Hi, I'd like us to add a small six-legged walking robot to the catalogue, sold as a screw-together kit. Schools and university labs keep asking for something that shows how a walking machine steps and balances, and that students can build with hand tools and then program. I expect about 300 a year. It lives indoors on dry floors and benches.

It should carry 0.3 kg on its back, such as a camera or a student's own board, and walk at 80 mm/s or better with that load on. Keep it under 2 kg ready to walk, and inside a 360 mm square while it walks straight ahead. I want at least 75 mm of clear height under the body when it walks, so that people can see the legs work and it gets over clutter. Half an hour of walking on a charge covers a lesson. Parts from our existing bracket range must bolt on: that's an 8 mm hole ringed by four 2.3 mm holes on a 16.7 mm circle.

A student steers it with a wireless handheld controller from up to 8 m away. The labs load their own programs over a 9-pin serial lead, so there has to be a socket for that. A jammed leg mustn't reset the program. One switch that a teacher can hit has to stop every leg. It must charge without being taken apart. The labs' chargers take a battery lead with an XT60 plug, and somebody will pull on that lead, so allow for a 40 N tug on the robot's side.

# The design

**What one leg has to hold**

I budget 1.87 kg for the robot with its batteries and the payload's tray, which leaves 0.13 kg under the limit. With the 0.3 kg payload it weighs 2.17 kg, or 21.3 N. Six legs can walk as two alternating tripods, so three feet are always down. Two of those stand on one side and one on the other, and the lone foot carries half the weight, 10.6 N. That load sizes the leg.

**Two driven axes or three**

A leg with hip swing, lift and knee can put its foot anywhere. But six more servos of the lift size weigh 6 × 54 = 324 g before any brackets, and take the robot to 2.19 kg. Two axes are enough if the lift also corrects the foot's path. As the hip swings 25° either side of square, the lift lets the leg out, and the foot keeps to a straight line 58 mm outside the hip. The foot's reach then runs from 58 to 64 mm and the body bobs by about 2 mm. I accept that.

The lift axis is 27 mm outside the swing axis, so the lone foot's arm is 31 to 37 mm and the torque is 10.6 N × 0.037 m = 0.39 N·m at worst, from the weight alone. I take half of a hobby servo's stall torque as its running limit. A plain 0.40 N·m servo gives 0.20, which is too little. A metal-geared one of 0.94 N·m gives 0.47, so that one lifts. The swing servo only pushes the body along. Bringing 2.17 kg to 90 mm/s in one 0.15 s step of the gait takes 1.3 N, or 0.08 N·m if one leg does it all, so the plain one will do. To skid a foot at a friction of 1, the swing would need 10.6 × 0.064 = 0.68 N·m. This is over even its 0.40 at stall, and another reason to keep the feet on straight lines.

The stride is 2 × 58 × tan 25° = 54 mm. Pushed through in 0.6 s it gives 90 mm/s. The swing averages 83°/s, against 375°/s available.

**A hip held at both ends**

A leg hung on the servo's shaft alone would put 10.6 N × 64 mm = 0.68 N·m of tilting moment into a small gearbox. Two plates, one over and one under the hips, take it as a couple: 13 N at each, over 50.8 mm between their middles. The servo's horn is screwed under the top plate, and a 3 × 8 × 4 mm flanged bearing in the bottom plate holds the other end. The servo's case turns with the leg. The foot's upward push, 10.6 N, runs along the swing servo's shaft into the top plate.

The lift joint repeats this with a fork in place of the plates. Both have the same stack: 1.5 mm of spacer, 0.9 mm of bearing flange and 45.23 mm from the cradle's underside to the top of the horn, which makes 47.63 mm. So one cradle serves all twelve servos. Cradles bolt back to back in pairs, turned 90°.

The hips stand on a 107.95 mm grid. When neighbouring legs swing toward each other by 25°, their forks stay about 9 mm apart. At the end of a stride a centred weight is still about 23 mm inside the tripod's edge.

**Plates, sheet and tube**

At 300 robots a year I want flat patterns that can be changed, not moulds. The plates, the payload's tray and the two small panels are laser-cut from 3.175 mm polycarbonate. The two plates hold about 130 cm³, so aluminium of the same thickness would add some 0.2 kg, which is more than the margin. Thinner aluminium would hold less of the bearing, whose ring stands 3.1 mm below its flange. The bearing seats are reamed to 7.97 mm for a light press. Locking fluid cracks polycarbonate, so the machine screws have dry nylon patches.

Cradles and forks are 1.5 mm 5052-H32, laser-cut, bent and anodised black. This alloy takes a 1.5 mm inside radius. Each fork cheek is left 0.6° open. Over 25 mm of depth that gives about 0.5 mm in all, so the fork slips over the hip before its screws draw it in.

Below the fork come a turned 6061-T6 hub, a sawn 12.7 mm tube and a moulded natural rubber foot. At lift stall the tube's reamed end sees 940 N·mm / 88 mm³ = 11 MPa before the cross hole's effect. The foot is the one piece that needs a mould, because its thin elastic cap can't be cut from stock.

**Power that can stall without a reset**

All twelve servos stalled draw 6 × 0.8 + 6 × 2 = 16.8 A. I split the supply into a left and a right rail of 8.4 A. Each has a 10 A fuse and its own 15 A pole of one main switch, so a blow on that lever cuts every drive. The logic runs from a separate 9 V battery with its own switch, and a sagging main pack can't reset it.

The main pack is five nickel-metal hydride cells, 6 V and 2.8 Ah, tied down between the plates. Its XT60 plug pulls out of a flanged socket at the left side and goes straight onto the charger. The socket's panel spans 51 mm between the plates. A 40 N pull bends it by about 270 N·mm across the opening, where the section modulus is 26 mm³: 10 MPa, plus some concentration at the corners. Even three times as much would be half of polycarbonate's yield, about 60 MPa.

During charging the plug is on the charger, and a tug then reaches the pack's own leads. Torn off the cells, they could short the pack ahead of its fuses. So both leads rise from the front cell to two cable ties under the deck, and only then come to their slack. A tie drawn up with 50 N presses the pair with 100 N. At a friction of 0.3 on both faces it holds 60 N, but only 30 N if one lead takes the whole tug. Two ties hold 60 N on that one lead.

A servo controller and a carrier board stand on the deck on 9.5 mm spacers. The carrier's 9-pin socket faces the tail. The controller's own faces forward behind the gamepad receiver, which sits on hook-and-loop tape and lifts off.

**Leads that turn with the legs**

The lift lead is the awkward one. It stays inside the circle that the fork's web sweeps, goes round the cradle's wall, is tied flat on the wall's inner face and enters through the belly. All servo leads rise through two windows in the deck, in the gap between the boards, with their slack tied above.

That slack stands 69 mm over the deck, and the boards and the receiver fill most of the deck itself. So the load has its own tray, 80 × 122 mm, on four 76.2 mm posts that screw onto studs through the deck. It has two bracket patterns, and four slots for straps. Tray, posts and studs weigh 66 g. Up there the load raises the centre of mass by 0.3 × 79 / 2.17 = 11 mm, compared with a load on the deck.

**Building and repairing it**

The student bolts the cradles in pairs, fits and centres the servos, then adds the finished shin. The bottom plate gets its bearings, posts, pack, fuses and panels. Each leg is set down on its bearing and screwed from below. The deck comes down on all six horns, and the pack's leads are tied under it. Then the boards and the tray go on, and both batteries are connected last. To change a leg, take off the tray, unplug and free the leg's leads, and take out two screws above and one below. Nothing else hooks into the plates, so it comes out sideways.

**Check against the brief**

- Payload 0.3 kg: to be tested. The weight asks 0.39 N·m of the lift on level ground, against 0.47, but a foot that drags sideways adds to that.
- Speed 80 mm/s: 90 mm/s by the gait; to be tested with the load on.
- Mass under 2 kg: 1.87 kg with the payload's tray; to be weighed.
- 360 mm square: met. It is 318 mm over the raised feet and 322 mm from the receiver's nose to the rear forks at the end of a stride.
- Clear height 75 mm: met, with 88 mm under the hip cradles at the ends of the stride.
- Half an hour: 2.8 Ah at about 3 A is 56 minutes; to be tested.
- Bracket range: met. The pattern is on every cradle and fork and on the tray, and another part of the range can take the hub's place on the fork's web.
- Wireless control at 8 m: to be tested.
- Steering by unequal strides: open. A turn drags feet sideways, and skidding a loaded one can ask 0.68 N·m of a swing servo that stalls at 0.40. Foot paths that follow the turn must be worked out, then tested.
- Hand tools: enough for the screws, plugs and ties. The clinched axle nuts need a press, and the boards and the wiring to the switches and XT60 connectors need soldering, so the kit must supply all of these finished.
- Serial socket, single stop switch, charging without dismantling: met.
- No reset from a jammed leg: met by the separate supplies.
- 40 N tug: met at the panel, for a straight pull on the plug in its socket. The socket's flange holes must be checked on the bought part. During charging the two ties under the deck take the tug, with 60 N of grip on either lead by the sum above. This rests on how hard the ties are drawn up, so 40 N on the loose plug is to be tested before release.

There are weak spots. The robot can't walk from its low, splayed stance, where a lone foot would ask 10.6 × 0.073 = 0.77 N·m. It has to rise on all six feet first. That drags the feet inward, and on a grippy floor the lifts run over their limit for about a second. I still have to work out how repeated rises heat them; if it's too much, the feet need a smoother tip. Neither joint has a stop outside the servo, so the controller must limit travel. The servos have no brakes: when the main switch cuts them, the robot sinks onto the ends of its six lift cradles. The logic battery's clip forces are sums only and need trying on the bought clip.

design.py (build123d, millimetres) builds the pieces and their assembly, and ends with product, the parts list, where each made piece names the folder of its shop programs. Its other words: bodies: what moves as one, the first standing still; joins: how the copies of a body hold; joints: a tree, each at 0 in the pose drawn; cables: drawn only; order: each copy with the way it comes from, and how far; show: about six seconds of the product at work; carries: the load of its use; yearly: how many are made in a year; spec: the ratings, loads, sizes and flows of such a product; drives: what moves each axis; tools: tool points with their payload; balances: it walks, flies, swims or balances. Part 1 of 3:

FILE: design.py
"""The nose points to -Y; right is +X."""
import math
from collections import namedtuple

from build123d import *


# Chassis
PLATE, GAP = 3.175, 47.63
CHASSIS_L, SPINE_W = 266.7, 76.2
HIP_PITCH, LOBE_R, LOBE_FILLET = 107.95, 12.7, 6
TIP_HALF, TIP_FILLET, SHOULDER_X, SHOULDER_FILLET = 14, 5, 31, 12
STANDOFF_AF, STANDOFF_THREAD, STANDOFF_DRILLED = 6.35, 8, 10.5
END_POST, SIDE_POST = (11, 128.5), (33.5, 54)
POSTS = [(sx * x, sy * y) for x, y in (END_POST, SIDE_POST) for sy in (-1, 1) for sx in (1, -1)]
END_POSTS, TRAY_POSTS = POSTS[:4], POSTS[4:]  # the payload's tray stands over the side posts
TRAY, TRAY_R, TRAY_PITCH, TRAY_STAND = (80, 122), 6, 60, 76.2  # it clears the servo leads' slack, which reaches 69 over the deck
TRAY_STUD_L, TRAY_STUD_KEY = 15.875, 1.27
V_WINDOW_BASE, V_WINDOW_APEX, V_WINDOW_HALF, V_WINDOW_R, V_WINDOW_TIP_R = 84, 126, 44, 7, 5
BAY_WINDOW_W, BAY_WINDOW_FROM, BAY_WINDOW_TO, BAY_WINDOW_R = 56, 48, 77, 6
TIE_SLOT, TIE_SLOT_X = (4, 10), 24
LEAD_WINDOW, LEAD_WINDOW_X, LEAD_WINDOW_R = (22, 13), 17.5, 3
LEAD_WINDOW_Y, LOGIC_HOLE, LEAD_SLOT = 20.5, 6.3, (28.5, -4)
PANEL_Y, PANEL_W, PANEL_TAB, PANEL_PLAY = 121, 26, 4, 0.2  # the switch panel's inner face; its four tabs stand in slots of the plates
POWER_X, POWER_Y, POWER_W, POWER_TAB = -19, 75, 24, 12  # the power panel's inner face and middle, on the left; a tab stands in each plate

# Threads: major diameter, pitch
UNC_4_40, UNC_2_56, NO_2 = (2.85, 0.635), (2.18, 0.454), (2.18, 0.79)
CLEAR_4_40, TAP_DRILL_4_40, CLEAR_M3 = 3.1, 2.25, 3.4
QUARTER_INCH, THREE_EIGHTHS, THREE_SIXTEENTHS = 6.35, 9.5, 4.8
SMALL_NUT_H, WASHER_T = 1.6, 0.5

# Servo Erector Set pattern: a centre hole ringed by four screw holes
PATTERN_BORE, PATTERN_HOLE, PATTERN_R = 8, 2.3, 8.35

# Flanged ball bearing F693ZZ
BEARING_BORE, BEARING_D, BEARING_W, BEARING_FLANGE_D, BEARING_FLANGE, BEARING_INNER_D = 3, 8, 4, 9.5, 0.9, 4.4
CHEEK_SEAT, PLATE_SEAT = BEARING_D - 0.01, BEARING_D - 0.03  # reamed for a light press in aluminium and in polycarbonate

# Hitec standard servo, with its ear holes on 48 x 10 mm and its 24-tooth spline
SERVO_L, SERVO_W, SERVO_CORNER, SHAFT_OFFSET = 40.6, 19.8, 1.5, 10.2
SWING_SERVO_H, LIFT_SERVO_H = 36.6, 37.8
EAR_Z, EAR_T, EAR_SPAN, EAR_W, EAR_HOLE, EAR_PITCH = 26, 2.5, 54, 18.6, 4.4, (48, 10)
SEAMS, BOSS_D, BOSS_H, HUMP_H, HUMP_W, HUMP_L = (5, 23.5), 13, 1.2, 2, 17.5, 24
GROMMET, GROMMET_Z = (2.5, 6, 3.6), 3.3
SHAFT_D, SHAFT_FOOT, SPLINE_TEETH, SPLINE_ROOT, SPLINE_FROM, SPLINE_TO = 5.8, 29, 24, 5.3, 38, 40.2
HORN_D, HORN_T, HORN_HUB_D, HORN_WEB, HORN_RECESS_D, HORN_PILOT = 24, 2.2, 9, 0.7, 5.6, 1.6
HORN_SCREW = (2.6, 0.9, 7)  # diameter, pitch, length
CASE_SCREW, CASE_SCREW_GRID, CASE_SCREW_SEAT = (2, 3.8, 1.5), (36, 15.2), (4.8, 2)  # shank, head and its height; their spacing; the lid's open corners, across and deep

# Sheet brackets
SHEET, BEND_R = 1.5, 1.5
BEND_OUT = SHEET + BEND_R
WALL_X, CRADLE_EDGE, CRADLE_CORNER = 13.5, -11.5, 2.5  # wall's outer face and the open edge, from the servo's middle
CRADLE_L, FLOOR_L, TAB_GAP, TAB_TOP, RELIEF = 56, 43, 41.2, 29.1, 1.5
TONGUE_W, TONGUE_TOP, LOW_PATTERN_Z, HIGH_PATTERN_Z, SIDE_PATTERN_Y = 25, 40.5, 13, 30.2, 17.5
CLINCH_HOLE, CLINCH_L = 4.2, 3  # an M3 self-clinching standoff is each axle's nut and the captive spacer under its bearing
WALL_SLOT, WALL_SLOT_Y = (4, SHEET), CRADLE_L / 2 - 1.5 * SHEET  # for the lift lead's tie, one sheet thickness in from the wall's end
CHEEK_R, CHEEK_BLEND, WEB_ANGLE, WEB_DEPTH, WEB_W, WEB_OFFSET = 12, 16, 45, 26.5, 25, 19.3
CHEEK_SPRING = 0.6  # degrees that each cheek stands open until its screws draw it in, at 65 MPa: the fork goes over the hip with 0.5 of play

# Hub, tube and foot
HUB_D, HUB_FLANGE, HUB_BORE, HUB_PILOT_D, HUB_PILOT, SPIGOT_D, SPIGOT_L, LEAD_IN = 21, 2, 5, 7.8, 1.2, 10.95, 14, 0.4
TUBE_D, TUBE_WALL, TUBE_L, CROSS_AT = 12.7, 0.9, 76.2, 8
SOCKET_D, SOCKET_L = 11, 16  # the tube's end is reamed for the spigot
FOOT_D, FOOT_L, FOOT_TIP, FOOT_BORE, FOOT_LIP_D, FOOT_LIP = 16, 46, 5.8, 12.3, 16.8, 2.5

# Stack along either joint's axis
SERVO_Z = TAB_TOP - EAR_Z
AXLE_SPACER = CLINCH_L - SHEET
BEARING_STAND = AXLE_SPACER + BEARING_FLANGE
HORN_TOP = GAP - BEARING_STAND - SERVO_Z
SWING_FLOOR = BEARING_STAND - GAP - PLATE
LIFT_OUT, LIFT_FLOOR, LIFT_DOWN = 2 * WALL_X, SHAFT_OFFSET + LOW_PATTERN_Z, SHAFT_OFFSET - LOW_PATTERN_Z - SWING_FLOOR
FORK_MIDDLE = LIFT_FLOOR + BEARING_STAND - GAP / 2
TUBE_TOP = WEB_DEPTH + HUB_FLANGE
FOOT_END = TUBE_TOP + TUBE_L + FOOT_TIP

# Pose and travel: swing counts rearward from square, lift downward from level cheeks
STANCE = 11
Leg = namedtuple("Leg", "name side row swing lift")
LEGS = [
    Leg("front right", 1, -1, -28, STANCE),
    Leg("middle right", 1, 0, -11, STANCE),
    Leg("rear right", 1, 1, 32, STANCE),
    Leg("front left", -1, -1, -38, 7),
    Leg("middle left", -1, 0, -9, STANCE),
    Leg("rear left", -1, 1, 12, -7),
]
SWING_RANGE = {-1: (-90, 58), 0: (-63, 52), 1: (-63, 87)}  # by row: the servo's 90 each way, or 3 short of the chassis or the battery
LIFT_RANGE = (-67, 113)
TUBE_SLOPE, TOE = math.radians(WEB_ANGLE + STANCE), FOOT_END - FOOT_D / 2
DECK = LIFT_DOWN + TOE * math.sin(TUBE_SLOPE) - WEB_OFFSET * math.cos(TUBE_SLOPE) + FOOT_D / 2
BELLY = DECK - PLATE - GAP  # upper face of the bottom plate
TRAY_Z = DECK + TRAY_STAND  # underside of the payload's tray

# Battery of five sub-C cells, and its ties
CELL_PITCH, CELL_COUNT, PACK_W, PACK_H, PACK_Y = 23, 5, 44, 23.5, 4
TIE_T, TIE_W = 1, 3.6
PACK_TIES = [PACK_Y - CELL_PITCH, PACK_Y + CELL_PITCH]

# Two fuse holders lie side by side on the bottom plate's rear bar, which is as wide as both; their caps stand in its windows, and two ties go round all three
FUSE_L, FUSE_W, FUSE_H, FUSE_CAP, FUSE_CAP_R, FUSE_LEAD_Z = 34, 15, 12, (16, 7, 8), 1.5, 7
FUSE_X, FUSE_CAP_PLAY, HARNESS_TIE_PITCH, SMALL_TIE_W = 6, 0.5, 25, 2.5
BAR_Y, BAR_W = 78.5, 2 * FUSE_W

# Power inlet: a flanged XT60E-M, screwed upright to the power panel, and the pack's XT60 plug, whose grip ends at the plates' edge
CONNECTOR_W, CONNECTOR_H, CONNECTOR_PITCH, CONNECTOR_WALL = 15.6, 8.2, 7.2, 0.8
CONNECTOR_FLANGE, CONNECTOR_HOLES, CONNECTOR_HEIGHT = (34, 16, 2.5), 25, 28
SOCKET_BODY, PLUG_BODY, PLUG_NOSE = 16, 13, 7.5

# Toggle switches in the tail: body across, along the throw and deep; bushing's thread and length; lever's length, tip and lean; height over the belly
Toggle = namedtuple("Toggle", "body thread bush lever tip lean height")
MAIN_SWITCH = Toggle((18, 29, 17), (12, 1), 11, 17, 5.2, 11, 32)
LOGIC_SWITCH = Toggle((8, 13, 10), (6, 0.75), 8, 10, 3, 8, 8)
MAIN_LUGS, LOGIC_LUGS, LUG_L, BUSH_PLAY, MAIN_NUT_H = (9, 20), 4.8, 5, 0.3, 2.5

# Logic battery, 6LR61 to IEC 60086, in a spring clip under the deck
BLOCK, BLOCK_Y, BLOCK_TILT, BLOCK_STUD, BLOCK_STUD_PITCH, SNAP = (26.5, 45.5, 17.5), -83, 47, (6, 3), 12.7, (25, 4, 13)
CLIP_Y, CLIP_L, CLIP_T, CLIP_GRIP, CLIP_ROOM, CLIP_HOLES = -77, 18, 0.4, 0.2, 3, 14
CLIP_JAW, CLIP_HOOK, CLIP_FLARE = 20, 1.6, (2, 3.5)  # depth of the jaws' knees; the hooks at 45 degrees; the lead-in at 30
CLIP_TONGUE_W, CLIP_RAMP, CLIP_STOP, CLIP_END_PLAY = 8, 10, 5, (2, 0.5)  # a tongue at each end is the battery's seat and its end stop
CLIP_FREE = 22.5  # between the knees with no battery in
# The narrowest 6LR61, 24.5, is pinched with 3.5 N a jaw and needs 22 N to pass the hooks, 50 times its weight.
# The widest goes in with 18 N and out with 31 N, at 470 MPa in the jaws.

# Leads: the middle line of each side's bundle from the deck's window to the plugs, as x, y, height over the deck, and half its depth
WIRE_D, WIRE_PITCH, LEAD_PITCH = 1.2, 1.25, 4
PACK_D, POWER_D, LOGIC_D, GAMEPAD_D = 2.5, 2, 1.4, 0.8  # 16, 18 and 22 AWG
LEAD_TIE_SPAN = WALL_SLOT_Y - WALL_SLOT[1] / 2 - SIDE_PATTERN_Y - math.sqrt(PATTERN_BORE**2 - SMALL_TIE_W**2) / 2  # from the wall's slot to its bore
SNAP_TIE_Y, SNAP_TIE_PITCH = 2, 7  # two holes in the deck, where the snap's leads are tied behind their service loop
PACK_LEAD_X, PACK_LEAD_TIES = -6, (-15, -7)  # two more pairs of holes, where the pack's leads are tied ahead of their slack
BUNDLES = {
    1: [(20, LEAD_WINDOW_Y, -2, 2.5), (21, 22, 13, 2.5), (25, 37, 29, 3), (24, 31, 41, 4), (23, 15, 47, 3.5), (21, -2, 43, 1.5)],
    -1: [(-20, LEAD_WINDOW_Y, -2, 2.5), (-20, 19, 15, 2.5), (-21, 3, 30, 2), (-21, -10, 41, 0.8), (-21, -2, 59, 1.2), (-21, -10, 67, 1.2), (-21, -18, 59, 1.2), (-21, -14, 41, 0.8)],
}
BUNDLE_TIE_AT = [((21, -2, 43), (1, 1)), ((-21, -12, 41), (0, 1))]

# Boards; places on a board are from its middle
BOARD, BOARD_T, BOARD_HOLES, BOARD_HOLE, BOARD_CORNER = (58.4, 76.2), 1.6, (50.8, 68.6), 3.2, 1
SPACER_L, CONTROLLER_Y, CARRIER_Y = 9.5, -26, 67
BOARD_TOP = DECK + SPACER_L + BOARD_T
SPACERS = [(sx * BOARD_HOLES[0] / 2, y + sy * BOARD_HOLES[1] / 2) for y in (CONTROLLER_Y, CARRIER_Y) for sy in (-1, 1) for sx in (1, -1)]
PIN_PITCH, PIN, PIN_BASE, PIN_UP, PIN_GRIP, PLUG_L, WIRE_WAY = 2.54, 0.64, 2.5, 6, 0.03, 14, 1.4
PIN_FOOT = (1.3, 1.3, 0.4)
HEADER_X, HEADER_ROWS = 21.2, [-16.2 + 12.7 * k for k in range(4)]
SERIAL_HEADER, GAMEPAD_PORT, GAMEPAD_PINS = (-HEADER_X, -25), (-12, -14), 6
LINK_ROW = 8  # the carrier's row that talks to the controller
RAIL_LINKS, LOGIC_LINK = (0, 26.2), (15.4, 32.3)  # pins that could join the rails; they stay open, since each rail has its own feed
DSUB_FLANGE, DSUB_SHELL, DSUB_REACH, DSUB_JACKS, DSUB_PITCH, DSUB_TIN = (30.8, 12.5), (16.3, 7.9), 6.2, 25, (2.77, 2.84), 0.4  # DE-9 socket to IEC 60807-3
DSUB_DEPTH, DSUB_LOCKS_IN, DSUB_LOCK_HOLE, DSUB_TAILS, CARRIER_DSUB_X = 12.3, 9.12, 3.2, 3.2, 5.5
TERMINAL_PITCH, TERMINAL_H, TERMINAL_DEPTH, TERMINAL_MOUTH, TERMINAL_Y, TERMINAL_WIRE_Z = 3.5, 9, 7.4, 1.5, 33.4, 3
CONTROLLER_TERMINALS, CARRIER_TERMINAL = (9, 0, -9), -16

# Gamepad receiver and the adapter board that it plugs into, from the middle of its underside at the shoulder behind the body
RECEIVER_Y, TAPE, TAPE_AT = -101, (36, 22, 2), -12
RX_HALF, RX_L, RX_H, RX_NOSE, RX_DRAFT, RX_EDGE = 23.5, 62, 12.4, 20, 1.5, 0.8
RX_NECK_HALF, RX_NECK_L = 20.5, 13
RX_PANEL, RX_PANEL_HALF, RX_PANEL_STRAIGHT, RX_PANEL_RUNOUT = 0.5, 15, -50, -17
RX_BADGE_D, RX_BADGE_Y, RX_BADGE_DEPTH, RX_BADGE_DOME, RX_STRIPE_W, RX_STRIPE_END = 22, -37, 0.7, 0.6, 10, -3
RX_PLUG, RX_PLUG_R, RX_PINS, RX_PIN_PITCH, RX_PINS_Y = (38, 7.5, 8.5), 2, 9, 3.9, 11  # the nine-pole PS2 gamepad plug
RX_BOARD_T, RX_TONGUE_HALF, RX_BOARD_FRONT, RX_BOARD_REAR = 1.2, 17.5, 1, 38
RX_HEADER_Y, RX_HEADER_REACH, TAIL_CLEARANCE = 32, 1.5, 1.2
RX_BOARD_TOP_Z = SPACER_L + BOARD_T - DSUB_TAILS - TAIL_CLEARANCE - PIN_PITCH - TAPE[2]  # its plug passes under the solder tails of the serial socket
RX_PLUG_Z = (RX_BOARD_TOP_Z + RX_H) / 2
LAMP_D, LAMP_L, LAMP_X, LAMP_Z, LAMP_TIP = 4, 6.5, 18.7, 5.4, -61.3
RX_Z = DECK + TAPE[2]

UP, DOWN = (Align.CENTER, Align.CENTER, Align.MIN), (Align.CENTER, Align.CENTER, Align.MAX)


# ---------------------------------------------------------------- chassis

def corners(sketch, *points):
    """The sketch's vertices at these points and at their mirror images in both axes."""
    return [v for v in sketch.vertices() if any(math.dist((abs(v.X), abs(v.Y)), p) < 0.01 for p in points)]


def plate_outline():
    """Spine, six hip lobes and two tapered ends, with the slots of the switch panel and the power panel."""
    end = HIP_PITCH + LOBE_R
    with BuildSketch() as outline:
        Rectangle(SPINE_W, 2 * HIP_PITCH)
        with GridLocations(0, HIP_PITCH, 1, 3):
            SlotCenterToCenter(HIP_PITCH, 2 * LOBE_R)
        with PolarLocations(0, 2):
            Polygon((-SHOULDER_X, end), (SHOULDER_X, end), (TIP_HALF, CHASSIS_L / 2), (-TIP_HALF, CHASSIS_L / 2), align=None)
        fillet(corners(outline, (SPINE_W / 2, LOBE_R), (SPINE_W / 2, HIP_PITCH - LOBE_R)), LOBE_FILLET)
        fillet(corners(outline, (SHOULDER_X, end)), SHOULDER_FILLET)
        fillet(corners(outline, (TIP_HALF, CHASSIS_L / 2)), TIP_FILLET)
        with Locations(*POSTS):
            Circle(CLEAR_4_40 / 2, mode=Mode.SUBTRACT)
        with Locations((0, PANEL_Y + PLATE / 2)):
            with GridLocations(PANEL_W - PANEL_TAB, 0, 2, 1):
                Rectangle(PANEL_TAB + PANEL_PLAY, PLATE + PANEL_PLAY, mode=Mode.SUBTRACT)
        with Locations((POWER_X - PLATE / 2, POWER_Y)):
            Rectangle(PLATE + PANEL_PLAY, POWER_TAB + PANEL_PLAY, mode=Mode.SUBTRACT)
    return outline.sketch


def make_top_plate():
    with BuildPart() as plate:
        extrude(plate_outline(), PLATE)
        with GridLocations(HIP_PITCH, HIP_PITCH, 2, 3):
            Hole(PATTERN_BORE / 2)
            with GridLocations(0, 2 * PATTERN_R, 1, 2):
                Hole(PATTERN_HOLE / 2)
        with Locations(*SPACERS):
            Hole(CLEAR_4_40 / 2)
        with Locations((0, LEAD_WINDOW_Y)):
            Hole(LOGIC_HOLE / 2)
        with Locations((0, CLIP_Y)):
            with GridLocations(CLIP_HOLES, 0, 2, 1):
                Hole(PATTERN_HOLE / 2)
        with Locations((0, SNAP_TIE_Y), *[(PACK_LEAD_X, y) for y in PACK_LEAD_TIES]):
            with GridLocations(SNAP_TIE_PITCH, 0, 2, 1):
                Hole(CLEAR_4_40 / 2)
        with BuildSketch():
            with Locations((LEAD_WINDOW_X, LEAD_WINDOW_Y), (-LEAD_WINDOW_X, LEAD_WINDOW_Y)):
                RectangleRounded(*LEAD_WINDOW, LEAD_WINDOW_R)
        extrude(amount=PLATE, mode=Mode.SUBTRACT)
    return plate.part


def belly_windows(bar_from, bar_to, corner_r):
    """The bay window and the V window at one end of the belly, with a bar between them."""
    half = V_WINDOW_HALF * (V_WINDOW_APEX - bar_to) / (V_WINDOW_APEX - V_WINDOW_BASE)
    with BuildSketch() as windows:
        Polygon((-half, bar_to), (half, bar_to), (0, V_WINDOW_APEX), align=None)
        fillet(corners(windows, (half, bar_to)), corner_r)
        fillet(corners(windows, (0, V_WINDOW_APEX)), V_WINDOW_TIP_R)
        with Locations((0, BAY_WINDOW_FROM)):
            RectangleRounded(BAY_WINDOW_W, bar_from - BAY_WINDOW_FROM, BAY_WINDOW_R, align=(Align.CENTER, Align.MIN))
    return windows.sketch


def make_bottom_plate():
    with BuildPart() as plate:
        extrude(plate_outline(), PLATE)
        with GridLocations(HIP_PITCH, HIP_PITCH, 2, 3):
            Hole(PLATE_SEAT / 2)
        with BuildSketch():
            add(belly_windows(BAY_WINDOW_TO, V_WINDOW_BASE, V_WINDOW_R), rotation=180)
            add(belly_windows(BAR_Y - BAR_W / 2, BAR_Y + BAR_W / 2, V_WINDOW_TIP_R))
            with Locations((FUSE_X, BAR_Y)):  # for the fuse holders' caps
                with GridLocations(0, FUSE_W, 1, 2):
                    RectangleRounded(FUSE_CAP[0] + 2 * FUSE_CAP_PLAY, FUSE_CAP[1] + 2 * FUSE_CAP_PLAY, FUSE_CAP_R + FUSE_CAP_PLAY)
            with Locations(*[(x, y) for x in (TIE_SLOT_X, -TIE_SLOT_X) for y in PACK_TIES]):
                SlotOverall(TIE_SLOT[1], TIE_SLOT[0], rotation=90)
            with Locations(*[(side * LEAD_SLOT[0], LEAD_SLOT[1]) for side in (1, -1)]):  # for the middle legs' lift leads
                SlotOverall(TIE_SLOT[1], TIE_SLOT[0])
        extrude(amount=PLATE, mode=Mode.SUBTRACT)
    return plate.part


def make_switch_panel():
    """Drawn flat, its lower shoulders on y = 0; the tabs' corners are cut back to lead them in."""
    with BuildPart() as panel:
        with BuildSketch() as outline:
            with Locations((0, GAP / 2)):
                Rectangle(PANEL_W, GAP)
                with GridLocations(PANEL_W - PANEL_TAB, 0, 2, 1):
                    Rectangle(PANEL_TAB, GAP + 2 * PLATE)
            chamfer([v for k in (0, -1) for v in outline.vertices().group_by(Axis.Y)[k]], 2 * LEAD_IN)
        extrude(amount=PLATE)
        for toggle in (MAIN_SWITCH, LOGIC_SWITCH):
            with Locations((0, toggle.height)):
                Hole((toggle.thread[0] + BUSH_PLAY) / 2)
    return panel.part


def make_power_panel():
    """Drawn flat, its lower shoulders on y = 0; the opening has the socket's two bevels, so that it goes in one way up."""
    with BuildPart() as panel:
        with BuildSketch() as outline:
            with Locations((0, GAP / 2)):
                Rectangle(POWER_W, GAP)
                Rectangle(POWER_TAB, GAP + 2 * PLATE)
            chamfer([v for k in (0, -1) for v in outline.vertices().group_by(Axis.Y)[k]], 2 * LEAD_IN)
            with Locations((0, CONNECTOR_HEIGHT)):
                add(connector_outline(-PANEL_PLAY), rotation=90, mode=Mode.SUBTRACT)
        extrude(amount=PLATE)
        with Locations((0, CONNECTOR_HEIGHT)):
            with GridLocations(0, CONNECTOR_HOLES, 1, 2):
                Hole(CLEAR_M3 / 2)
    return panel.part


def hexagon_post(length):
    """Sawn from bar and tapped at both ends."""
    with BuildPart() as post:
        with BuildSketch():
            RegularPolygon(STANDOFF_AF / 2, 6, major_radius=False)
        extrude(amount=length)
        with Locations(Plane.XY.offset(length), -Plane.XY):
            Hole(UNC_4_40[0] / 2, STANDOFF_THREAD)
            Hole(TAP_DRILL_4_40 / 2, STANDOFF_DRILLED)
    return post.part


def make_standoff():
    return hexagon_post(GAP)


def make_tray_post():
    return hexagon_post(TRAY_STAND)


def make_payload_tray():
    """Brackets bolt to its two patterns, and straps pass through its four slots."""
    with BuildPart() as tray:
        with BuildSketch():
            RectangleRounded(*TRAY, TRAY_R)
            with Locations(*TRAY_POSTS):
                Circle(CLEAR_4_40 / 2, mode=Mode.SUBTRACT)
            with Locations((0, TRAY_PITCH / 2), (0, -TRAY_PITCH / 2)):
                add(erector_pattern(), mode=Mode.SUBTRACT)
            with GridLocations(2 * TIE_SLOT_X, TRAY_PITCH, 2, 2):
                SlotOverall(TIE_SLOT[1], TIE_SLOT[0], rotation=90, mode=Mode.SUBTRACT)
        extrude(amount=PLATE)
    return tray.part


# ---------------------------------------------------------------- legs

def erector_pattern(turn=0, bore=PATTERN_BORE):
    with BuildSketch() as holes:
        Circle(bore / 2)
        with PolarLocations(PATTERN_R, 4, start_angle=turn):
            Circle(PATTERN_HOLE / 2)
    return holes.sketch


def bend_section(turn):
    """A quarter ring about the origin, in the quadrant that starts at this angle."""
    with BuildSketch() as ring:
        Circle(BEND_OUT)
        Circle(BEND_R, mode=Mode.SUBTRACT)
        Rectangle(BEND_OUT, BEND_OUT, rotation=turn, align=Align.MIN, mode=Mode.INTERSECT)
    return ring.sketch


def cradle_floor():
    """The floor as far as its bend, with an axle hole for either hand of leg."""
    with BuildSketch() as floor:
        with Locations((CRADLE_EDGE, 0)):
            Rectangle(WALL_X - BEND_OUT - CRADLE_EDGE, FLOOR_L, align=(Align.MIN, Align.CENTER))
        fillet(floor.vertices().group_by(Axis.X)[0], CRADLE_CORNER)
        add(erector_pattern(45), mode=Mode.SUBTRACT)
        with GridLocations(0, 2 * SHAFT_OFFSET, 1, 2):
            Circle(CLINCH_HOLE / 2, mode=Mode.SUBTRACT)
    return floor.sketch


def cradle_wall():
    """The wall between its bends: length across, height up."""
    low, high = BEND_OUT + RELIEF, TAB_TOP - BEND_OUT
    half = [(FLOOR_L / 2, BEND_OUT), (FLOOR_L / 2, low), (CRADLE_L / 2, low), (CRADLE_L / 2, high), (TAB_GAP / 2, high),
            (TAB_GAP / 2, high - RELIEF), (TONGUE_W / 2, high - RELIEF), (TONGUE_W / 2, TONGUE_TOP)]
    with BuildSketch() as wall:
        Polygon(*half, *[(-y, z) for y, z in reversed(half)], align=None)
        fillet(corners(wall, half[2], half[6], half[7]), CRADLE_CORNER)
        fillet(corners(wall, half[1], half[5]), RELIEF / 2)
        with Locations((0, LOW_PATTERN_Z), (SIDE_PATTERN_Y, LOW_PATTERN_Z), (-SIDE_PATTERN_Y, LOW_PATTERN_Z), (0, HIGH_PATTERN_Z)):
            add(erector_pattern(45), mode=Mode.SUBTRACT)
        with Locations((WALL_SLOT_Y, LOW_PATTERN_Z), (-WALL_SLOT_Y, LOW_PATTERN_Z)):
            SlotOverall(*WALL_SLOT, rotation=90, mode=Mode.SUBTRACT)
    return wall.sketch


def cradle_tabs():
    """The two tabs that carry the servo's ears, as far as their bends."""
    with BuildSketch() as tabs:
        with Locations((CRADLE_EDGE, 0)):
            Rectangle(WALL_X - BEND_OUT - CRADLE_EDGE, CRADLE_L, align=(Align.MIN, Align.CENTER))
        Rectangle(CRADLE_L, TAB_GAP, mode=Mode.SUBTRACT)
        fillet(tabs.vertices().group_by(Axis.X)[0], CRADLE_CORNER)
        with GridLocations(EAR_PITCH[1], EAR_PITCH[0], 2, 2):
            Circle(CLEAR_M3 / 2, mode=Mode.SUBTRACT)
    return tabs.sketch


def make_servo_cradle():
    with BuildPart() as cradle:
        extrude(cradle_floor(), SHEET)
        with BuildSketch(Plane.XZ):
            with Locations((WALL_X - BEND_OUT, BEND_OUT)):
                add(bend_section(-90))
        extrude(amount=FLOOR_L / 2, both=True)
        with BuildSketch(Plane.YZ.offset(WALL_X - SHEET)):
            add(cradle_wall())
        extrude(amount=SHEET)
        with BuildSketch(Plane.XZ.offset(TAB_GAP / 2), Plane.XZ.offset(-CRADLE_L / 2)):
            with Locations((WALL_X - BEND_OUT, TAB_TOP - BEND_OUT)):
                add(bend_section(0))
        extrude(amount=(CRADLE_L - TAB_GAP) / 2)
        with BuildSketch(Plane.XY.offset(TAB_TOP - SHEET)):
            add(cradle_tabs())
        extrude(amount=SHEET)
    return cradle.part


def bracket_cheek():
    """A cheek about the lift axis, as far as its bend; the web lies below it."""
    bend, near, far = BEND_OUT - WEB_DEPTH, WEB_OFFSET - WEB_W / 2, WEB_OFFSET + WEB_W / 2
    across = Vector(CHEEK_R, 0).rotate(Axis.Z, WEB_ANGLE)
    knee = (far, across.Y - (far - across.X) / math.tan(math.radians(WEB_ANGLE)))
    with BuildSketch() as cheek:
        with BuildLine():
            Polyline(-across, (near, bend), (far, bend), knee, across)
            TangentArc(across, -across, tangent=across.rotate(Axis.Z, 90))
        make_face()
        fillet(cheek.vertices().sort_by_distance(knee)[0], CHEEK_BLEND)
        add(erector_pattern(bore=CHEEK_SEAT), mode=Mode.SUBTRACT)
    return cheek.sketch


def bracket_web():
    """The web between its bends."""
    with BuildSketch() as web:
        with Locations((WEB_OFFSET, 0)):
            Rectangle(WEB_W, GAP - 2 * BEND_R)
            add(erector_pattern(), mode=Mode.SUBTRACT)
    return web.sketch


def make_offset_bracket():
    """The lift axis is Y; the tube leaves along -Z."""
    with BuildPart() as bracket:
        with BuildSketch(Plane.XY.offset(-WEB_DEPTH)):
            add(bracket_web())
        extrude(amount=SHEET)
        with BuildSketch(Plane.YZ.offset(WEB_OFFSET)):
            with Locations((BEND_R - GAP / 2, BEND_OUT - WEB_DEPTH)):
                add(bend_section(180))
        extrude(amount=WEB_W / 2, both=True)
        with BuildSketch(Plane.XZ.offset(GAP / 2)):
            add(bracket_cheek())
        extrude(amount=SHEET)
        mirror(about=Plane.XZ)
    return bracket.part


def make_tube_hub():
    """The flange's seat is at z = 0, the spigot above it and the pilot below."""
    with BuildPart() as hub:
        with BuildSketch(Plane.XZ) as section:
            with Locations((0, -HUB_PILOT)):
                Rectangle(HUB_PILOT_D / 2, HUB_PILOT, align=Align.MIN)
            Rectangle(HUB_D / 2, HUB_FLANGE, align=Align.MIN)
            Rectangle(SPIGOT_D / 2, HUB_FLANGE + SPIGOT_L, align=Align.MIN)
            chamfer([section.vertices().group_by(Axis.Y)[k].sort_by(Axis.X)[-1] for k in (0, -1)], LEAD_IN)
        revolve(axis=Axis.Z)
        Hole(HUB_BORE / 2)
        with PolarLocations(PATTERN_R, 4):
            Hole(PATTERN_HOLE / 2)
        with Locations(Plane((0, 0, HUB_FLANGE + CROSS_AT), z_dir=(1, 0, 0))):
            Cylinder(UNC_4_40[0] / 2, SPIGOT_D, align=UP, mode=Mode.SUBTRACT)
    return hub.part


def make_leg_tube():
    with BuildPart() as tube:
        Cylinder(TUBE_D / 2, TUBE_L, align=UP)
        with Locations(-Plane.XY):
            CounterBoreHole(TUBE_D / 2 - TUBE_WALL, SOCKET_D / 2, SOCKET_L)
        with Locations(Plane((0, 0, CROSS_AT), z_dir=(1, 0, 0))):
            Cylinder(CLEAR_4_40 / 2, TUBE_D, align=UP, mode=Mode.SUBTRACT)
    return tube.part


def make_foot():
    """A rubber cap, open at z = 0, that is stretched over the tube."""
    r, dome = FOOT_D / 2, FOOT_L - FOOT_D / 2
    with BuildPart() as foot:
        with BuildSketch(Plane.XZ):
            with BuildLine():
                Polyline((0, FOOT_L), (0, FOOT_L - FOOT_TIP), (FOOT_BORE / 2, FOOT_L - FOOT_TIP), (FOOT_BORE / 2, 2 * LEAD_IN),
                         (FOOT_BORE / 2 + LEAD_IN, 0), (FOOT_LIP_D / 2, 0), (r, FOOT_LIP), (r, dome))
                CenterArc((0, dome), r, 0, 90)
            make_face()
        revolve(axis=Axis.Z)
    return foot.part


# ---------------------------------------------------------------- servos and bearings

def servo_case(height):
    """Lid, middle case and gear cover about the output axis; the motor's end lies toward +X."""
    hump_top = height - BOSS_H
    cover_top = hump_top - HUMP_H
    lead_end = SHAFT_OFFSET - SERVO_L / 2
    with BuildPart() as case:
        with BuildSketch():
            with Locations((SHAFT_OFFSET, 0)):
                RectangleRounded(SERVO_L, SERVO_W, SERVO_CORNER)
        extrude(amount=cover_top)
        chamfer(case.edges().group_by(Axis.Z)[0] + case.edges().group_by(Axis.Z)[-1], 0.7)
        with BuildSketch(*[Plane.XY.offset(z) for z in SEAMS]):
            with Locations((SHAFT_OFFSET, 0)):
                Rectangle(EAR_SPAN, EAR_SPAN)
                RectangleRounded(SERVO_L - 0.4, SERVO_W - 0.4, SERVO_CORNER, mode=Mode.SUBTRACT)
        extrude(amount=0.3, mode=Mode.SUBTRACT)
        with BuildSketch(Plane.XY.offset(EAR_Z)):  # ears, their holes slotted out to the ends
            with Locations((SHAFT_OFFSET, 0)):
                RectangleRounded(EAR_SPAN, EAR_W, 2)
                with GridLocations(*EAR_PITCH, 2, 2):
                    Circle(EAR_HOLE / 2, mode=Mode.SUBTRACT)
                with GridLocations(EAR_SPAN, EAR_PITCH[1], 2, 2):
                    Rectangle(4, 2.2, mode=Mode.SUBTRACT)
        extrude(amount=EAR_T)
        with BuildSketch(Plane.XZ):  # ribs on the ears
            with Locations((SHAFT_OFFSET, EAR_Z + EAR_T)):
                Trapezoid(EAR_SPAN - 1, 2.2, 19, align=(Align.CENTER, Align.MIN))
        extrude(amount=0.7, both=True)
        with BuildSketch(Plane.XY.offset(cover_top)) as hump:  # raised roof over the gears
            Circle(HUMP_W / 2)
            Rectangle(HUMP_L - 3, HUMP_W, align=(Align.MIN, Align.CENTER))
            with Locations((HUMP_L - HUMP_W / 2 + 1, 0)):
                Circle(HUMP_W / 2 - 1)
        extrude(amount=HUMP_H)
        Cylinder(BOSS_D / 2, height, align=UP)
        with Locations((lead_end, 0, GROMMET_Z)):
            Box(*GROMMET, align=(Align.MAX, Align.CENTER, Align.CENTER))
        with Locations((SHAFT_OFFSET, 0, 0)):  # the lid's corners are cut away round the heads of the four case screws
            with GridLocations(*CASE_SCREW_GRID, 2, 2):
                Box(CASE_SCREW_SEAT[0], CASE_SCREW_SEAT[0], CASE_SCREW_SEAT[1], align=UP, mode=Mode.SUBTRACT)
                Cylinder(CASE_SCREW[0] / 2, SEAMS[0], align=UP, mode=Mode.SUBTRACT)
        with Locations((0, 0, SHAFT_FOOT)):
            Cylinder(SHAFT_D / 2 + 0.03, height, align=UP, mode=Mode.SUBTRACT)
    return case.part


def make_swing_servo():
    return servo_case(SWING_SERVO_H)


def make_lift_servo():
    return servo_case(LIFT_SERVO_H)


def spline_section():
    with BuildSketch() as teeth:
        Polygon(*[Vector((SHAFT_D, SPLINE_ROOT)[k % 2] / 2, 0).rotate(Axis.Z, 180 * k / SPLINE_TEETH) for k in range(2 * SPLINE_TEETH)], align=None)
    return teeth.sketch


def make_servo_output():
    with BuildPart() as shaft:
        with Locations((0, 0, SHAFT_FOOT)):
            Cylinder(SHAFT_D / 2, SPLINE_FROM - SHAFT_FOOT, align=UP)
        with BuildSketch(Plane.XY.offset(SPLINE_FROM)):
            add(spline_section())
        extrude(amount=SPLINE_TO - SPLINE_FROM)
        with Locations((0, 0, SPLINE_TO)):
            Hole(HORN_SCREW[0] / 2, HORN_SCREW[2] + 1)
    return shaft.part


def make_horn():
    """Drawn where it sits on the servo."""
    with BuildPart() as horn:
        with Locations((0, 0, HORN_TOP)):
            Cylinder(HORN_D / 2, HORN_T, align=DOWN)
            chamfer(horn.edges().sort_by(Axis.Z)[-1], LEAD_IN)
            Cylinder(HORN_HUB_D / 2, HORN_TOP - SPLINE_FROM, align=DOWN)
            CounterBoreHole(HORN_SCREW[0] / 2 + 0.1, HORN_RECESS_D / 2, HORN_TOP - SPLINE_TO - HORN_WEB)
            with PolarLocations(PATTERN_R, 4):
                Hole(HORN_PILOT / 2)
        with BuildSketch(Plane.XY.offset(SPLINE_FROM)):
            add(spline_section())
        extrude(amount=SPLINE_TO - SPLINE_FROM, mode=Mode.SUBTRACT)
    return horn.part


def make_bearing_inner():
    with BuildPart() as ring:
        Cylinder(BEARING_INNER_D / 2, BEARING_W, align=UP)
        Hole(BEARING_BORE / 2)
    return ring.part


def make_bearing_outer():
    """The flange is at z = 0; the shields lie below the faces."""
    with BuildPart() as ring:
        Cylinder(BEARING_D / 2, BEARING_W, align=UP)
        chamfer(ring.edges().sort_by(Axis.Z)[-1], 0.2)
        Cylinder(BEARING_FLANGE_D / 2, BEARING_FLANGE, align=UP)
        with Locations(Plane.XY.offset(BEARING_W), -Plane.XY):
            CounterBoreHole(BEARING_INNER_D / 2 + 0.02, 3.4, 0.3)
    return ring.part


# ---------------------------------------------------------------- fasteners

def screw(d, length, head_d, head_h, rim, top_d, key=None, point=0.3):
    """A screw whose head is domed from its rim to a flat top; a hexagon socket if a key is given, else a cross recess."""
    with BuildPart() as part:
        with BuildSketch(Plane.XZ):
            with BuildLine():
                Polyline((top_d / 2, head_h), (0, head_h), (0, -length), (d / 2 - min(point, d / 3), -length), (d / 2, point - length), (d / 2, 0), (head_d / 2, 0), (head_d / 2, rim))
                SagittaArc((top_d / 2, head_h), (head_d / 2, rim), (head_h - rim) / 6)
            make_face()
        revolve(axis=Axis.Z)
        with BuildSketch(Plane.XY.offset(head_h)):
            if key:
                RegularPolygon(key / 2, 6, major_radius=False)
            else:
                Rectangle(0.55 * head_d, d / 4)
                Rectangle(d / 4, 0.55 * head_d)
        extrude(amount=-0.6 * head_h, mode=Mode.SUBTRACT)
    return part.part


def nut(d, across_flats, height):
    with BuildPart() as part:
        Cylinder(0.58 * across_flats, height, align=UP)
        chamfer(part.edges().filter_by(GeomType.CIRCLE), 0.06 * across_flats)
        with BuildSketch():
            RegularPolygon(across_flats / 2, 6, major_radius=False)
        extrude(amount=height, mode=Mode.INTERSECT)
        Hole(d / 2)
    return part.part


def make_servo_screw():
    return screw(3, 10, 5.6, 2.4, 1.1, 3.2)


def make_axle_screw():
    return screw(3, 8, 5.7, 1.65, 0.4, 2.6, key=2)


def make_cradle_screw():
    return screw(UNC_2_56[0], THREE_SIXTEENTHS, 4.2, 1.6, 0.7, 2.4)  # a 1/4 inch screw would touch the servo


def make_hub_screw():
    return screw(UNC_2_56[0], QUARTER_INCH, 3.55, 2.2, 2, 3.1, key=1.98)  # a pan head would lie under the tube's end


def make_tapping_screw():
    return screw(NO_2[0], QUARTER_INCH, 4.2, 1.6, 0.7, 2.5, point=1.2)


def make_horn_screw():
    return screw(HORN_SCREW[0], HORN_SCREW[2], 5, 1.2, 0.5, 3)


def make_case_screw():  # one of a servo's own four, drawn as far as the lid's seam
    d, head_d, head_h = CASE_SCREW
    return screw(d, SEAMS[0] - CASE_SCREW_SEAT[1], head_d, head_h, 0.9, 2.4)


def make_cap_screw():
    return screw(UNC_4_40[0], QUARTER_INCH, 4.65, 2.85, 2.55, 4.1, key=2.38)


def make_chassis_screw():
    return screw(UNC_4_40[0], THREE_EIGHTHS, 5.4, 1.5, 0.4, 2.5, key=1.59)


def make_tray_stud():
    """A set screw through the deck, half in the standoff below and half in the tray's post; its upper end is at z = 0."""
    with BuildPart() as stud:
        Cylinder(UNC_4_40[0] / 2, TRAY_STUD_L, align=DOWN)
        chamfer(stud.edges().filter_by(GeomType.CIRCLE), 0.3)
        with BuildSketch():
            RegularPolygon(TRAY_STUD_KEY / 2, 6, major_radius=False)
        extrude(amount=-1.5, mode=Mode.SUBTRACT)
    return stud.part


def make_clip_screw():
    return screw(UNC_2_56[0], QUARTER_INCH, 4.2, 1.6, 0.7, 2.4)


def make_servo_nut():
    return nut(3, 5.5, 2.4)


def make_axle_nut():
    """Its head is pressed flush into the sheet at z = 0; its end bears on the bearing's inner ring alone."""
    with BuildPart() as part:
        Cylinder(CLINCH_HOLE / 2, CLINCH_L, align=UP)
        chamfer(part.edges().sort_by(Axis.Z)[-1], 0.1)
        Hole(BEARING_BORE / 2)
    return part.part


def make_small_nut():
    return nut(UNC_2_56[0], 4.76, SMALL_NUT_H)


def make_switch_nut():
    return nut(MAIN_SWITCH.thread[0], 14, MAIN_NUT_H)


def make_logic_switch_nut():
    return nut(LOGIC_SWITCH.thread[0], 8, SMALL_NUT_H)


def make_washer():
    with BuildPart() as washer:
        Cylinder(3.5, WASHER_T, align=UP)
        Hole(1.6)
    return washer.part


def make_board_spacer():
    with BuildPart() as spacer:
        with BuildSketch():
            RegularPolygon(STANDOFF_AF / 2, 6, major_radius=False)
        extrude(amount=SPACER_L)
        Hole(UNC_4_40[0] / 2)
    return spacer.part


# ---------------------------------------------------------------- supply

def make_battery():
    """Five cells side by side in a shrink sleeve, which sinks in between them."""
    with BuildPart() as pack:
        with BuildSketch(Plane.YZ) as section:
            with Locations((0, PACK_H / 2)):
                with GridLocations(CELL_PITCH, 0, CELL_COUNT, 1):
                    Circle(PACK_H / 2)
                Rectangle(CELL_PITCH * (CELL_COUNT - 1), PACK_H - 4)
            fillet([v for v in section.vertices() if abs(v.Y - PACK_H / 2) > 1], 8)
        extrude(amount=PACK_W / 2, both=True)
        fillet(pack.edges().group_by(Axis.X)[0] + pack.edges().group_by(Axis.X)[-1], 1.5)
    return pack.part


def cable_tie(width, height, radius, strap_w):
    """A closed tie round an opening of this size, its head on the -X side."""
    with BuildPart() as tie:
        with BuildSketch():
            RectangleRounded(width + 2 * TIE_T, height + 2 * TIE_T, radius + TIE_T)
            RectangleRounded(width, height, radius, mode=Mode.SUBTRACT)
        extrude(amount=strap_w / 2, both=True)
        with Locations((-width / 2 - TIE_T / 2, height / 2 - radius - 2, 0)):
            Box(3.5, 4, strap_w + 1.5, align=(Align.MAX, Align.CENTER, Align.CENTER))
    return tie.part


def make_battery_tie():
    return cable_tie(PACK_W + 0.1, PACK_H + PLATE, 0.1, TIE_W)


def make_bundle_tie():
    return cable_tie(14, 8.5, 1.5, SMALL_TIE_W)


def tight_tie(corners_round, head_at):
    """A small tie drawn tight round these corners, with its head at that place."""
    with BuildPart() as tie:
        with BuildSketch():
            opening = Polygon(*corners_round, align=None)
            offset(amount=TIE_T)
            add(opening, mode=Mode.SUBTRACT)
        extrude(amount=SMALL_TIE_W / 2, both=True)
        with Locations(head_at):
            Box(3.5, 4, SMALL_TIE_W + 1.5, align=(Align.MIN, Align.CENTER, Align.CENTER))
    return tie.part


def make_harness_tie():
    """Round the bottom plate's rear bar and both fuse holders; y = 0 is the plate's upper face."""
    half = [(BAR_W / 2, -PLATE), (BAR_W / 2, FUSE_H)]
    return tight_tie([*half, *[(-x, y) for x, y in reversed(half)]], (BAR_W / 2 + TIE_T / 2, FUSE_H / 2))


def make_lead_tie():
    """Through the lowest bore of a lift cradle's wall and the slot below it; it holds the lead flat on the wall's face at x = 0."""
    half = LEAD_TIE_SPAN / 2
    return tight_tie([(-WIRE_D, half), (-WIRE_D, -half), (SHEET, -half), (SHEET, half)], (SHEET + TIE_T / 2, 0))


def deck_tie(lead_d):
    """Through two holes of the deck and round two leads of this size; y = 0 is the deck's underside, and the head lies on the deck."""
    half = SNAP_TIE_PITCH / 2 - math.sqrt(CLEAR_4_40**2 - SMALL_TIE_W**2) / 2
    return tight_tie([(-half, PLATE), (-half, -lead_d), (half, -lead_d), (half, PLATE)], (0, PLATE + TIE_T / 2 + 2))


def make_snap_tie():
    return deck_tie(LOGIC_D)


def make_pack_lead_tie():
    return deck_tie(PACK_D)


def toggle_switch(toggle, lugs):
    """z = 0 is its shoulder behind the panel; the lever leans toward +Y, which is on."""
    d, depth = toggle.thread[0], toggle.body[2]
    with BuildPart() as switch:
        Box(*toggle.body, align=DOWN)
        Cylinder(d / 2, toggle.bush, align=UP)
        chamfer(switch.edges().sort_by(Axis.Z)[-1], LEAD_IN)
        with Locations(*[(x, y, -depth) for x, y in lugs]):
            Box(d / 3, 0.8, LUG_L, align=DOWN)
        with Locations(Location((0, 0, toggle.bush - 2), (-toggle.lean, 0, 0))):
            Cone(0.36 * toggle.tip, 0.48 * toggle.tip, toggle.lever, align=UP)
            with Locations((0, 0, toggle.lever)):
                Sphere(toggle.tip / 2)
    return switch.part


def make_switch():
    return toggle_switch(MAIN_SWITCH, [(sx * MAIN_LUGS[0] / 2, sy * MAIN_LUGS[1] / 2) for sx in (1, -1) for sy in (1, -1)])


def make_logic_switch():
    return toggle_switch(LOGIC_SWITCH, [(0, sy * LOGIC_LUGS / 2) for sy in (1, -1)])


def connector_outline(inset=0):
    """An XT60 housing across its contacts, keyed by two bevels at its minus side."""
    with BuildSketch() as outline:
        Rectangle(CONNECTOR_W - 2 * inset, CONNECTOR_H - 2 * inset)
        chamfer(outline.vertices().group_by(Axis.X)[0], 2.5 - 0.6 * inset)
    return outline.sketch


def connector_section(inset=0):
    return Plane.YZ * connector_outline(inset)


def make_battery_connector():
    """The harness's half, its mouth and the face of its flange at x = 0."""
    with BuildPart() as socket:
        with BuildSketch(Plane.YZ):
            RectangleRounded(*CONNECTOR_FLANGE[:2], 4)
            with GridLocations(CONNECTOR_HOLES, 0, 2, 1):
                Circle(CLEAR_M3 / 2, mode=Mode.SUBTRACT)
        extrude(amount=CONNECTOR_FLANGE[2])
        extrude(connector_section(), SOCKET_BODY)
        chamfer(socket.edges().group_by(Axis.X)[-1], LEAD_IN)
        extrude(connector_section(CONNECTOR_WALL + PIN_GRIP / 2), PLUG_NOSE, mode=Mode.SUBTRACT)
    return socket.part


def make_battery_plug():
    """The pack's half, which also fits the charger."""
    with BuildPart() as housing:
        extrude(connector_section(), -PLUG_BODY)
        extrude(connector_section(CONNECTOR_WALL), PLUG_NOSE)
        chamfer(housing.edges().group_by(Axis.X)[-1], LEAD_IN)
    return housing.part


def make_fuse_holder():
    """An in-line holder along X; its fuse is behind the cap, which looks down out of the belly."""
    with BuildPart() as holder:
        Box(FUSE_L, FUSE_W, FUSE_H, align=UP)
        with BuildSketch():
            RectangleRounded(*FUSE_CAP[:2], FUSE_CAP_R)
        extrude(amount=-FUSE_CAP[2])
        chamfer(holder.edges().group_by(Axis.Z)[0], 1)
    return holder.part


def block_studs(grow=0):
    """The logic battery's two studs, on its end at y = 0."""
    with BuildPart() as studs:
        with Locations(*[Plane((side * BLOCK_STUD_PITCH / 2, 0, 0), z_dir=(0, 1, 0)) for side in (1, -1)]):
            Cylinder((BLOCK_STUD[0] + grow) / 2, BLOCK_STUD[1], align=UP)
    return studs.part


def make_logic_battery():
    with BuildPart() as block:
        Box(*BLOCK, align=(Align.CENTER, Align.MAX, Align.CENTER))
        fillet(block.edges().filter_by(Axis.Y), 2)
        add(block_studs())
    return block.part


def make_battery_snap():
    with BuildPart() as snap:
        with BuildSketch(Plane.XZ):
            SlotOverall(SNAP[0], SNAP[2])
        extrude(amount=-SNAP[1])
        add(block_studs(-PIN_GRIP), mode=Mode.SUBTRACT)
    return snap.part


def clip_strip(*points):
    """The clip's strip in section, along this middle line."""
    with BuildSketch() as strip:
        with BuildLine():
            FilletPolyline(*points, radius=2 * CLIP_T)
            offset(amount=CLIP_T / 2, side=Side.BOTH)
        make_face()
    return strip.sketch


def make_battery_clip():
    """Its back is at z = 0. The jaws lean in on the battery's flanks, hook under them and flare to let it in."""
    back, seat = -CLIP_T / 2, -CLIP_T / 2 - CLIP_ROOM
    knee = (BLOCK[0] + CLIP_T) / 2 - CLIP_GRIP
    throat, depth = knee - CLIP_HOOK, CLIP_JAW + CLIP_HOOK
    jaw = [(knee + 3 * CLIP_GRIP, back), (knee, -CLIP_JAW), (throat, -depth), (throat + CLIP_FLARE[0], -depth - CLIP_FLARE[1])]
    middle, half = BLOCK_Y - CLIP_Y, (BLOCK[1] + CLIP_T) / 2
    stops = {-1: middle - half - CLIP_END_PLAY[0], 1: middle + half + SNAP[1] + CLIP_END_PLAY[1]}
    front, rear = [[(end * CLIP_RAMP, back), (end * (CLIP_RAMP + CLIP_ROOM), seat), (y, seat), (y, seat - CLIP_STOP)] for end, y in stops.items()]
    with BuildPart() as clip:
        extrude(Plane.XZ * clip_strip(*[(-x, z) for x, z in reversed(jaw)], *jaw), CLIP_L / 2, both=True)
        extrude(Plane.YZ * clip_strip(*reversed(front), *rear), CLIP_TONGUE_W / 2, both=True)
        with GridLocations(CLIP_HOLES, 0, 2, 1):
            Hole(PATTERN_HOLE / 2)
    return clip.part


# ---------------------------------------------------------------- boards and their connectors

def pin_grid(across, along):
    return [((i - (across - 1) / 2) * PIN_PITCH, (k - (along - 1) / 2) * PIN_PITCH) for k in range(along) for i in range(across)]


def main_board(socket_x, socket_end):
    """A bare board with its mounting holes and those of the serial socket's two locks."""
    with BuildPart() as board:
        with BuildSketch():
            RectangleRounded(*BOARD, BOARD_CORNER)
        extrude(amount=BOARD_T)
        with GridLocations(*BOARD_HOLES, 2, 2):
            Hole(BOARD_HOLE / 2)
        with Locations((socket_x, socket_end * (BOARD[1] / 2 - DSUB_LOCKS_IN))):
            with GridLocations(DSUB_JACKS, 0, 2, 1):
                Hole(DSUB_LOCK_HOLE / 2)
    return board.part


def make_servo_controller():
    return main_board(0, -1)

def make_carrier_board():
    return main_board(CARRIER_DSUB_X, 1)


DSUB_FACE = Plane((0, 0, DSUB_FLANGE[1] / 2), (1, 0, 0), (0, -1, 0))


def dsub_section(inset=0):
    with BuildSketch() as section:
        Trapezoid(DSUB_SHELL[0] + 0.9 - 2 * inset, DSUB_SHELL[1] - 2 * inset, 80, rotation=180)
        fillet(section.vertices(), 2.6 - inset)
    return section.sketch


def make_serial_socket():
    """The insulator of a right-angled DE-9; z = 0 lies on the board and y = 0 at its edge."""
    behind = (Align.CENTER, Align.MIN, Align.MIN)
    with BuildPart() as socket:
        Box(DSUB_SHELL[0] + 2, DSUB_DEPTH, DSUB_FLANGE[1] - 1, align=behind)
        chamfer(socket.edges().filter_by(Axis.X).sort_by(Axis((0, 0, 0), (0, 1, 1)))[-1], 2)
        Box(DSUB_FLANGE[0], 3, DSUB_FLANGE[1], align=behind)
        Box(DSUB_FLANGE[0], DSUB_DEPTH, 2.5, align=behind)
        with Locations((DSUB_JACKS / 2, DSUB_LOCKS_IN), (-DSUB_JACKS / 2, DSUB_LOCKS_IN)):
            Cone(DSUB_LOCK_HOLE / 2 - 0.4, DSUB_LOCK_HOLE / 2 - 0.1, 3, align=DOWN)
        with BuildSketch(DSUB_FACE):
            add(dsub_section(DSUB_TIN))
            for row, contacts in ((1, 5), (-1, 4)):
                with Locations((0, row * DSUB_PITCH[1] / 2)):
                    with GridLocations(DSUB_PITCH[0], 0, contacts, 1):
                        Circle(0.65, mode=Mode.SUBTRACT)
        extrude(amount=DSUB_REACH + DSUB_TIN)
    return socket.part


def make_serial_shell():
    """The same socket's flange, shell and two jack posts."""
    with BuildPart() as shell:
        with BuildSketch(DSUB_FACE):
            RectangleRounded(*DSUB_FLANGE, 1)
        extrude(amount=DSUB_TIN)
        extrude(DSUB_FACE * dsub_section(), DSUB_REACH + DSUB_TIN)
        extrude(DSUB_FACE * dsub_section(DSUB_TIN), DSUB_REACH + DSUB_TIN, mode=Mode.SUBTRACT)
        with BuildSketch(DSUB_FACE.offset(DSUB_TIN)):
            with GridLocations(DSUB_JACKS, 0, 2, 1):
                RegularPolygon(THREE_SIXTEENTHS / 2, 6, major_radius=False)
                Circle(UNC_4_40[0] / 2, mode=Mode.SUBTRACT)
        extrude(amount=DSUB_REACH - DSUB_TIN)
    return shell.part


def pin_header(across, along):
    """Square pins at 2.54 mm; z = 0 lies on the board."""
    with BuildPart() as header:
        Box(across * PIN_PITCH, along * PIN_PITCH, PIN_BASE, align=UP)
        with Locations(*pin_grid(across, along)):
            Box(PIN, PIN, PIN_BASE + PIN_UP, align=UP)
    return header.part


def make_servo_header():
    """The insulator of a block of four channels."""
    with BuildPart() as header:
        Box(3 * PIN_PITCH, 4 * PIN_PITCH, PIN_BASE, align=UP)
        with Locations(*pin_grid(3, 4)):
            add(make_header_pin(), mode=Mode.SUBTRACT)
    return header.part


def make_header_pin():
    """One of the same block's twelve gilded pins."""
    with BuildPart() as pin:
        Box(PIN, PIN, PIN_BASE + PIN_UP, align=UP)
        Box(*PIN_FOOT, align=UP)
    return pin.part


def make_serial_header():
    return pin_header(3, 1)


def make_gamepad_header():
    return pin_header(GAMEPAD_PINS, 1)


def make_jumper_header():
    return pin_header(2, 1)


def make_receiver_header():
    """Right-angled: the pins rise from the board at y = 0 and point to +Y."""
    with BuildPart() as header:
        with Locations((0, RX_HEADER_REACH, 0)):
            Box(GAMEPAD_PINS * PIN_PITCH, PIN_BASE, PIN_PITCH, align=(Align.CENTER, Align.MIN, Align.MIN))
        with Locations(*pin_grid(GAMEPAD_PINS, 1)):
            Box(PIN, PIN, PIN_PITCH / 2, align=UP)
            with Locations((0, -PIN / 2, PIN_PITCH / 2)):
                Box(PIN, PIN / 2 + RX_HEADER_REACH + PIN_BASE + PIN_UP, PIN, align=(Align.CENTER, Align.MIN, Align.CENTER))
    return header.part


def plug(ways):
    """A crimp housing at 2.54 mm, its mouth at z = 0, with a wire way and a latch window for each contact, and two key bevels."""
    with BuildPart() as housing:
        Box(ways * PIN_PITCH, PIN_PITCH - 0.1, PLUG_L, align=UP)
        chamfer(housing.edges().filter_by(Axis.Z).group_by(Axis.Y)[0], 0.5)
        with Locations(*pin_grid(ways, 1)):
            Box(PIN - PIN_GRIP, PIN - PIN_GRIP, PIN_UP, align=UP, mode=Mode.SUBTRACT)
            with Locations((0, 0, PIN_UP)):
                Box(WIRE_WAY, WIRE_WAY, PLUG_L, align=UP, mode=Mode.SUBTRACT)
            with Locations((0, -PIN_PITCH / 2, PLUG_L / 2 + 1)):
                Box(1, 1.2, 3, mode=Mode.SUBTRACT)
    return housing.part


def make_servo_plug():
    return plug(3)


def make_gamepad_plug():
    return plug(GAMEPAD_PINS)


def make_terminal():
    """Two screw clamps; the wires enter from +Y."""
    with BuildPart() as block:
        Box(2 * TERMINAL_PITCH + 0.4, TERMINAL_DEPTH, TERMINAL_H, align=UP)
        chamfer(block.edges().filter_by(Axis.X).group_by(Axis.Z)[-1], 1.2)
        with GridLocations(TERMINAL_PITCH, 0, 2, 1):
            with Locations((0, 0, TERMINAL_H)):
                Hole(1.35, 2)
            with Locations((0, TERMINAL_DEPTH / 2, TERMINAL_WIRE_Z)):
                Box(2.6, 2 * TERMINAL_MOUTH, 2.8, mode=Mode.SUBTRACT)
    return block.part


# ---------------------------------------------------------------- receiver

def receiver_side(grow=0):
    """Seen from the side: a level back that rolls over into the nose."""
    sunk = 1.5  # the nose's curve starts below the rim, which gives it draft
    with BuildSketch(Plane.YZ) as side:
        with Locations((RX_NOSE - RX_L, -sunk)):
            Ellipse(RX_NOSE + grow, RX_H + sunk + grow)
            Rectangle(RX_L, 2 * (RX_H + sunk + grow), align=(Align.MIN, Align.CENTER))
        Rectangle(4 * RX_L, 2 * RX_H, align=(Align.CENTER, Align.MIN), mode=Mode.INTERSECT)
    return side.sketch


def receiver_form():
    with BuildPart() as form:
        with BuildSketch():
            Rectangle(2 * RX_HALF, RX_L + RX_NOSE, align=(Align.CENTER, Align.MAX))
        extrude(amount=2 * RX_H, taper=RX_DRAFT)
        extrude(receiver_side(), 2 * RX_HALF, both=True, mode=Mode.INTERSECT)
        fillet([edge for edge in form.edges() if edge.center().Z > 1], RX_EDGE)
    return form.part


def receiver_panel():
    """The raised middle of the back, which narrows toward the nose between the lamps."""
    edge = RX_HALF - 1.5
    with BuildPart() as panel:
        with BuildSketch():
            with BuildLine():
                Polyline((0, -2 * RX_L), (RX_PANEL_HALF, -2 * RX_L), (RX_PANEL_HALF, RX_PANEL_STRAIGHT))
                TangentArc((RX_PANEL_HALF, RX_PANEL_STRAIGHT), (edge, RX_PANEL_RUNOUT), tangent=(0, 1))
                Polyline((edge, RX_PANEL_RUNOUT), (edge, -1.5), (0, -1.5))
                mirror(about=Plane.YZ)
            make_face()
        extrude(amount=2 * RX_H, dir=(0, 0, 1))
        extrude(receiver_side(RX_PANEL), 2 * RX_HALF, both=True, mode=Mode.INTERSECT)
    return panel.part


def badge_dome(floor):
    """The badge swells gently from the floor of its recess."""
    r = RX_BADGE_D / 2 - 1
    with BuildPart() as dome:
        with BuildSketch(Plane((0, RX_BADGE_Y, floor), (1, 0, 0), (0, -1, 0))):
            with BuildLine():
                TangentArc((0, RX_BADGE_DOME), (r, 0), tangent=(1, 0))
                Polyline((r, 0), (0, 0), (0, RX_BADGE_DOME))
            make_face()
        revolve(axis=Axis((0, RX_BADGE_Y, 0), (0, 0, 1)))
    return dome.part


def gamepad_plug_section(grow=0):
    """The receiver's plug, in the plane of its shoulder."""
    with BuildSketch(Plane((0, 0, RX_PLUG_Z), (1, 0, 0), (0, 1, 0))) as section:
        RectangleRounded(RX_PLUG[0] + grow, RX_PLUG[1] + grow, RX_PLUG_R + grow / 2)
    return section.sketch
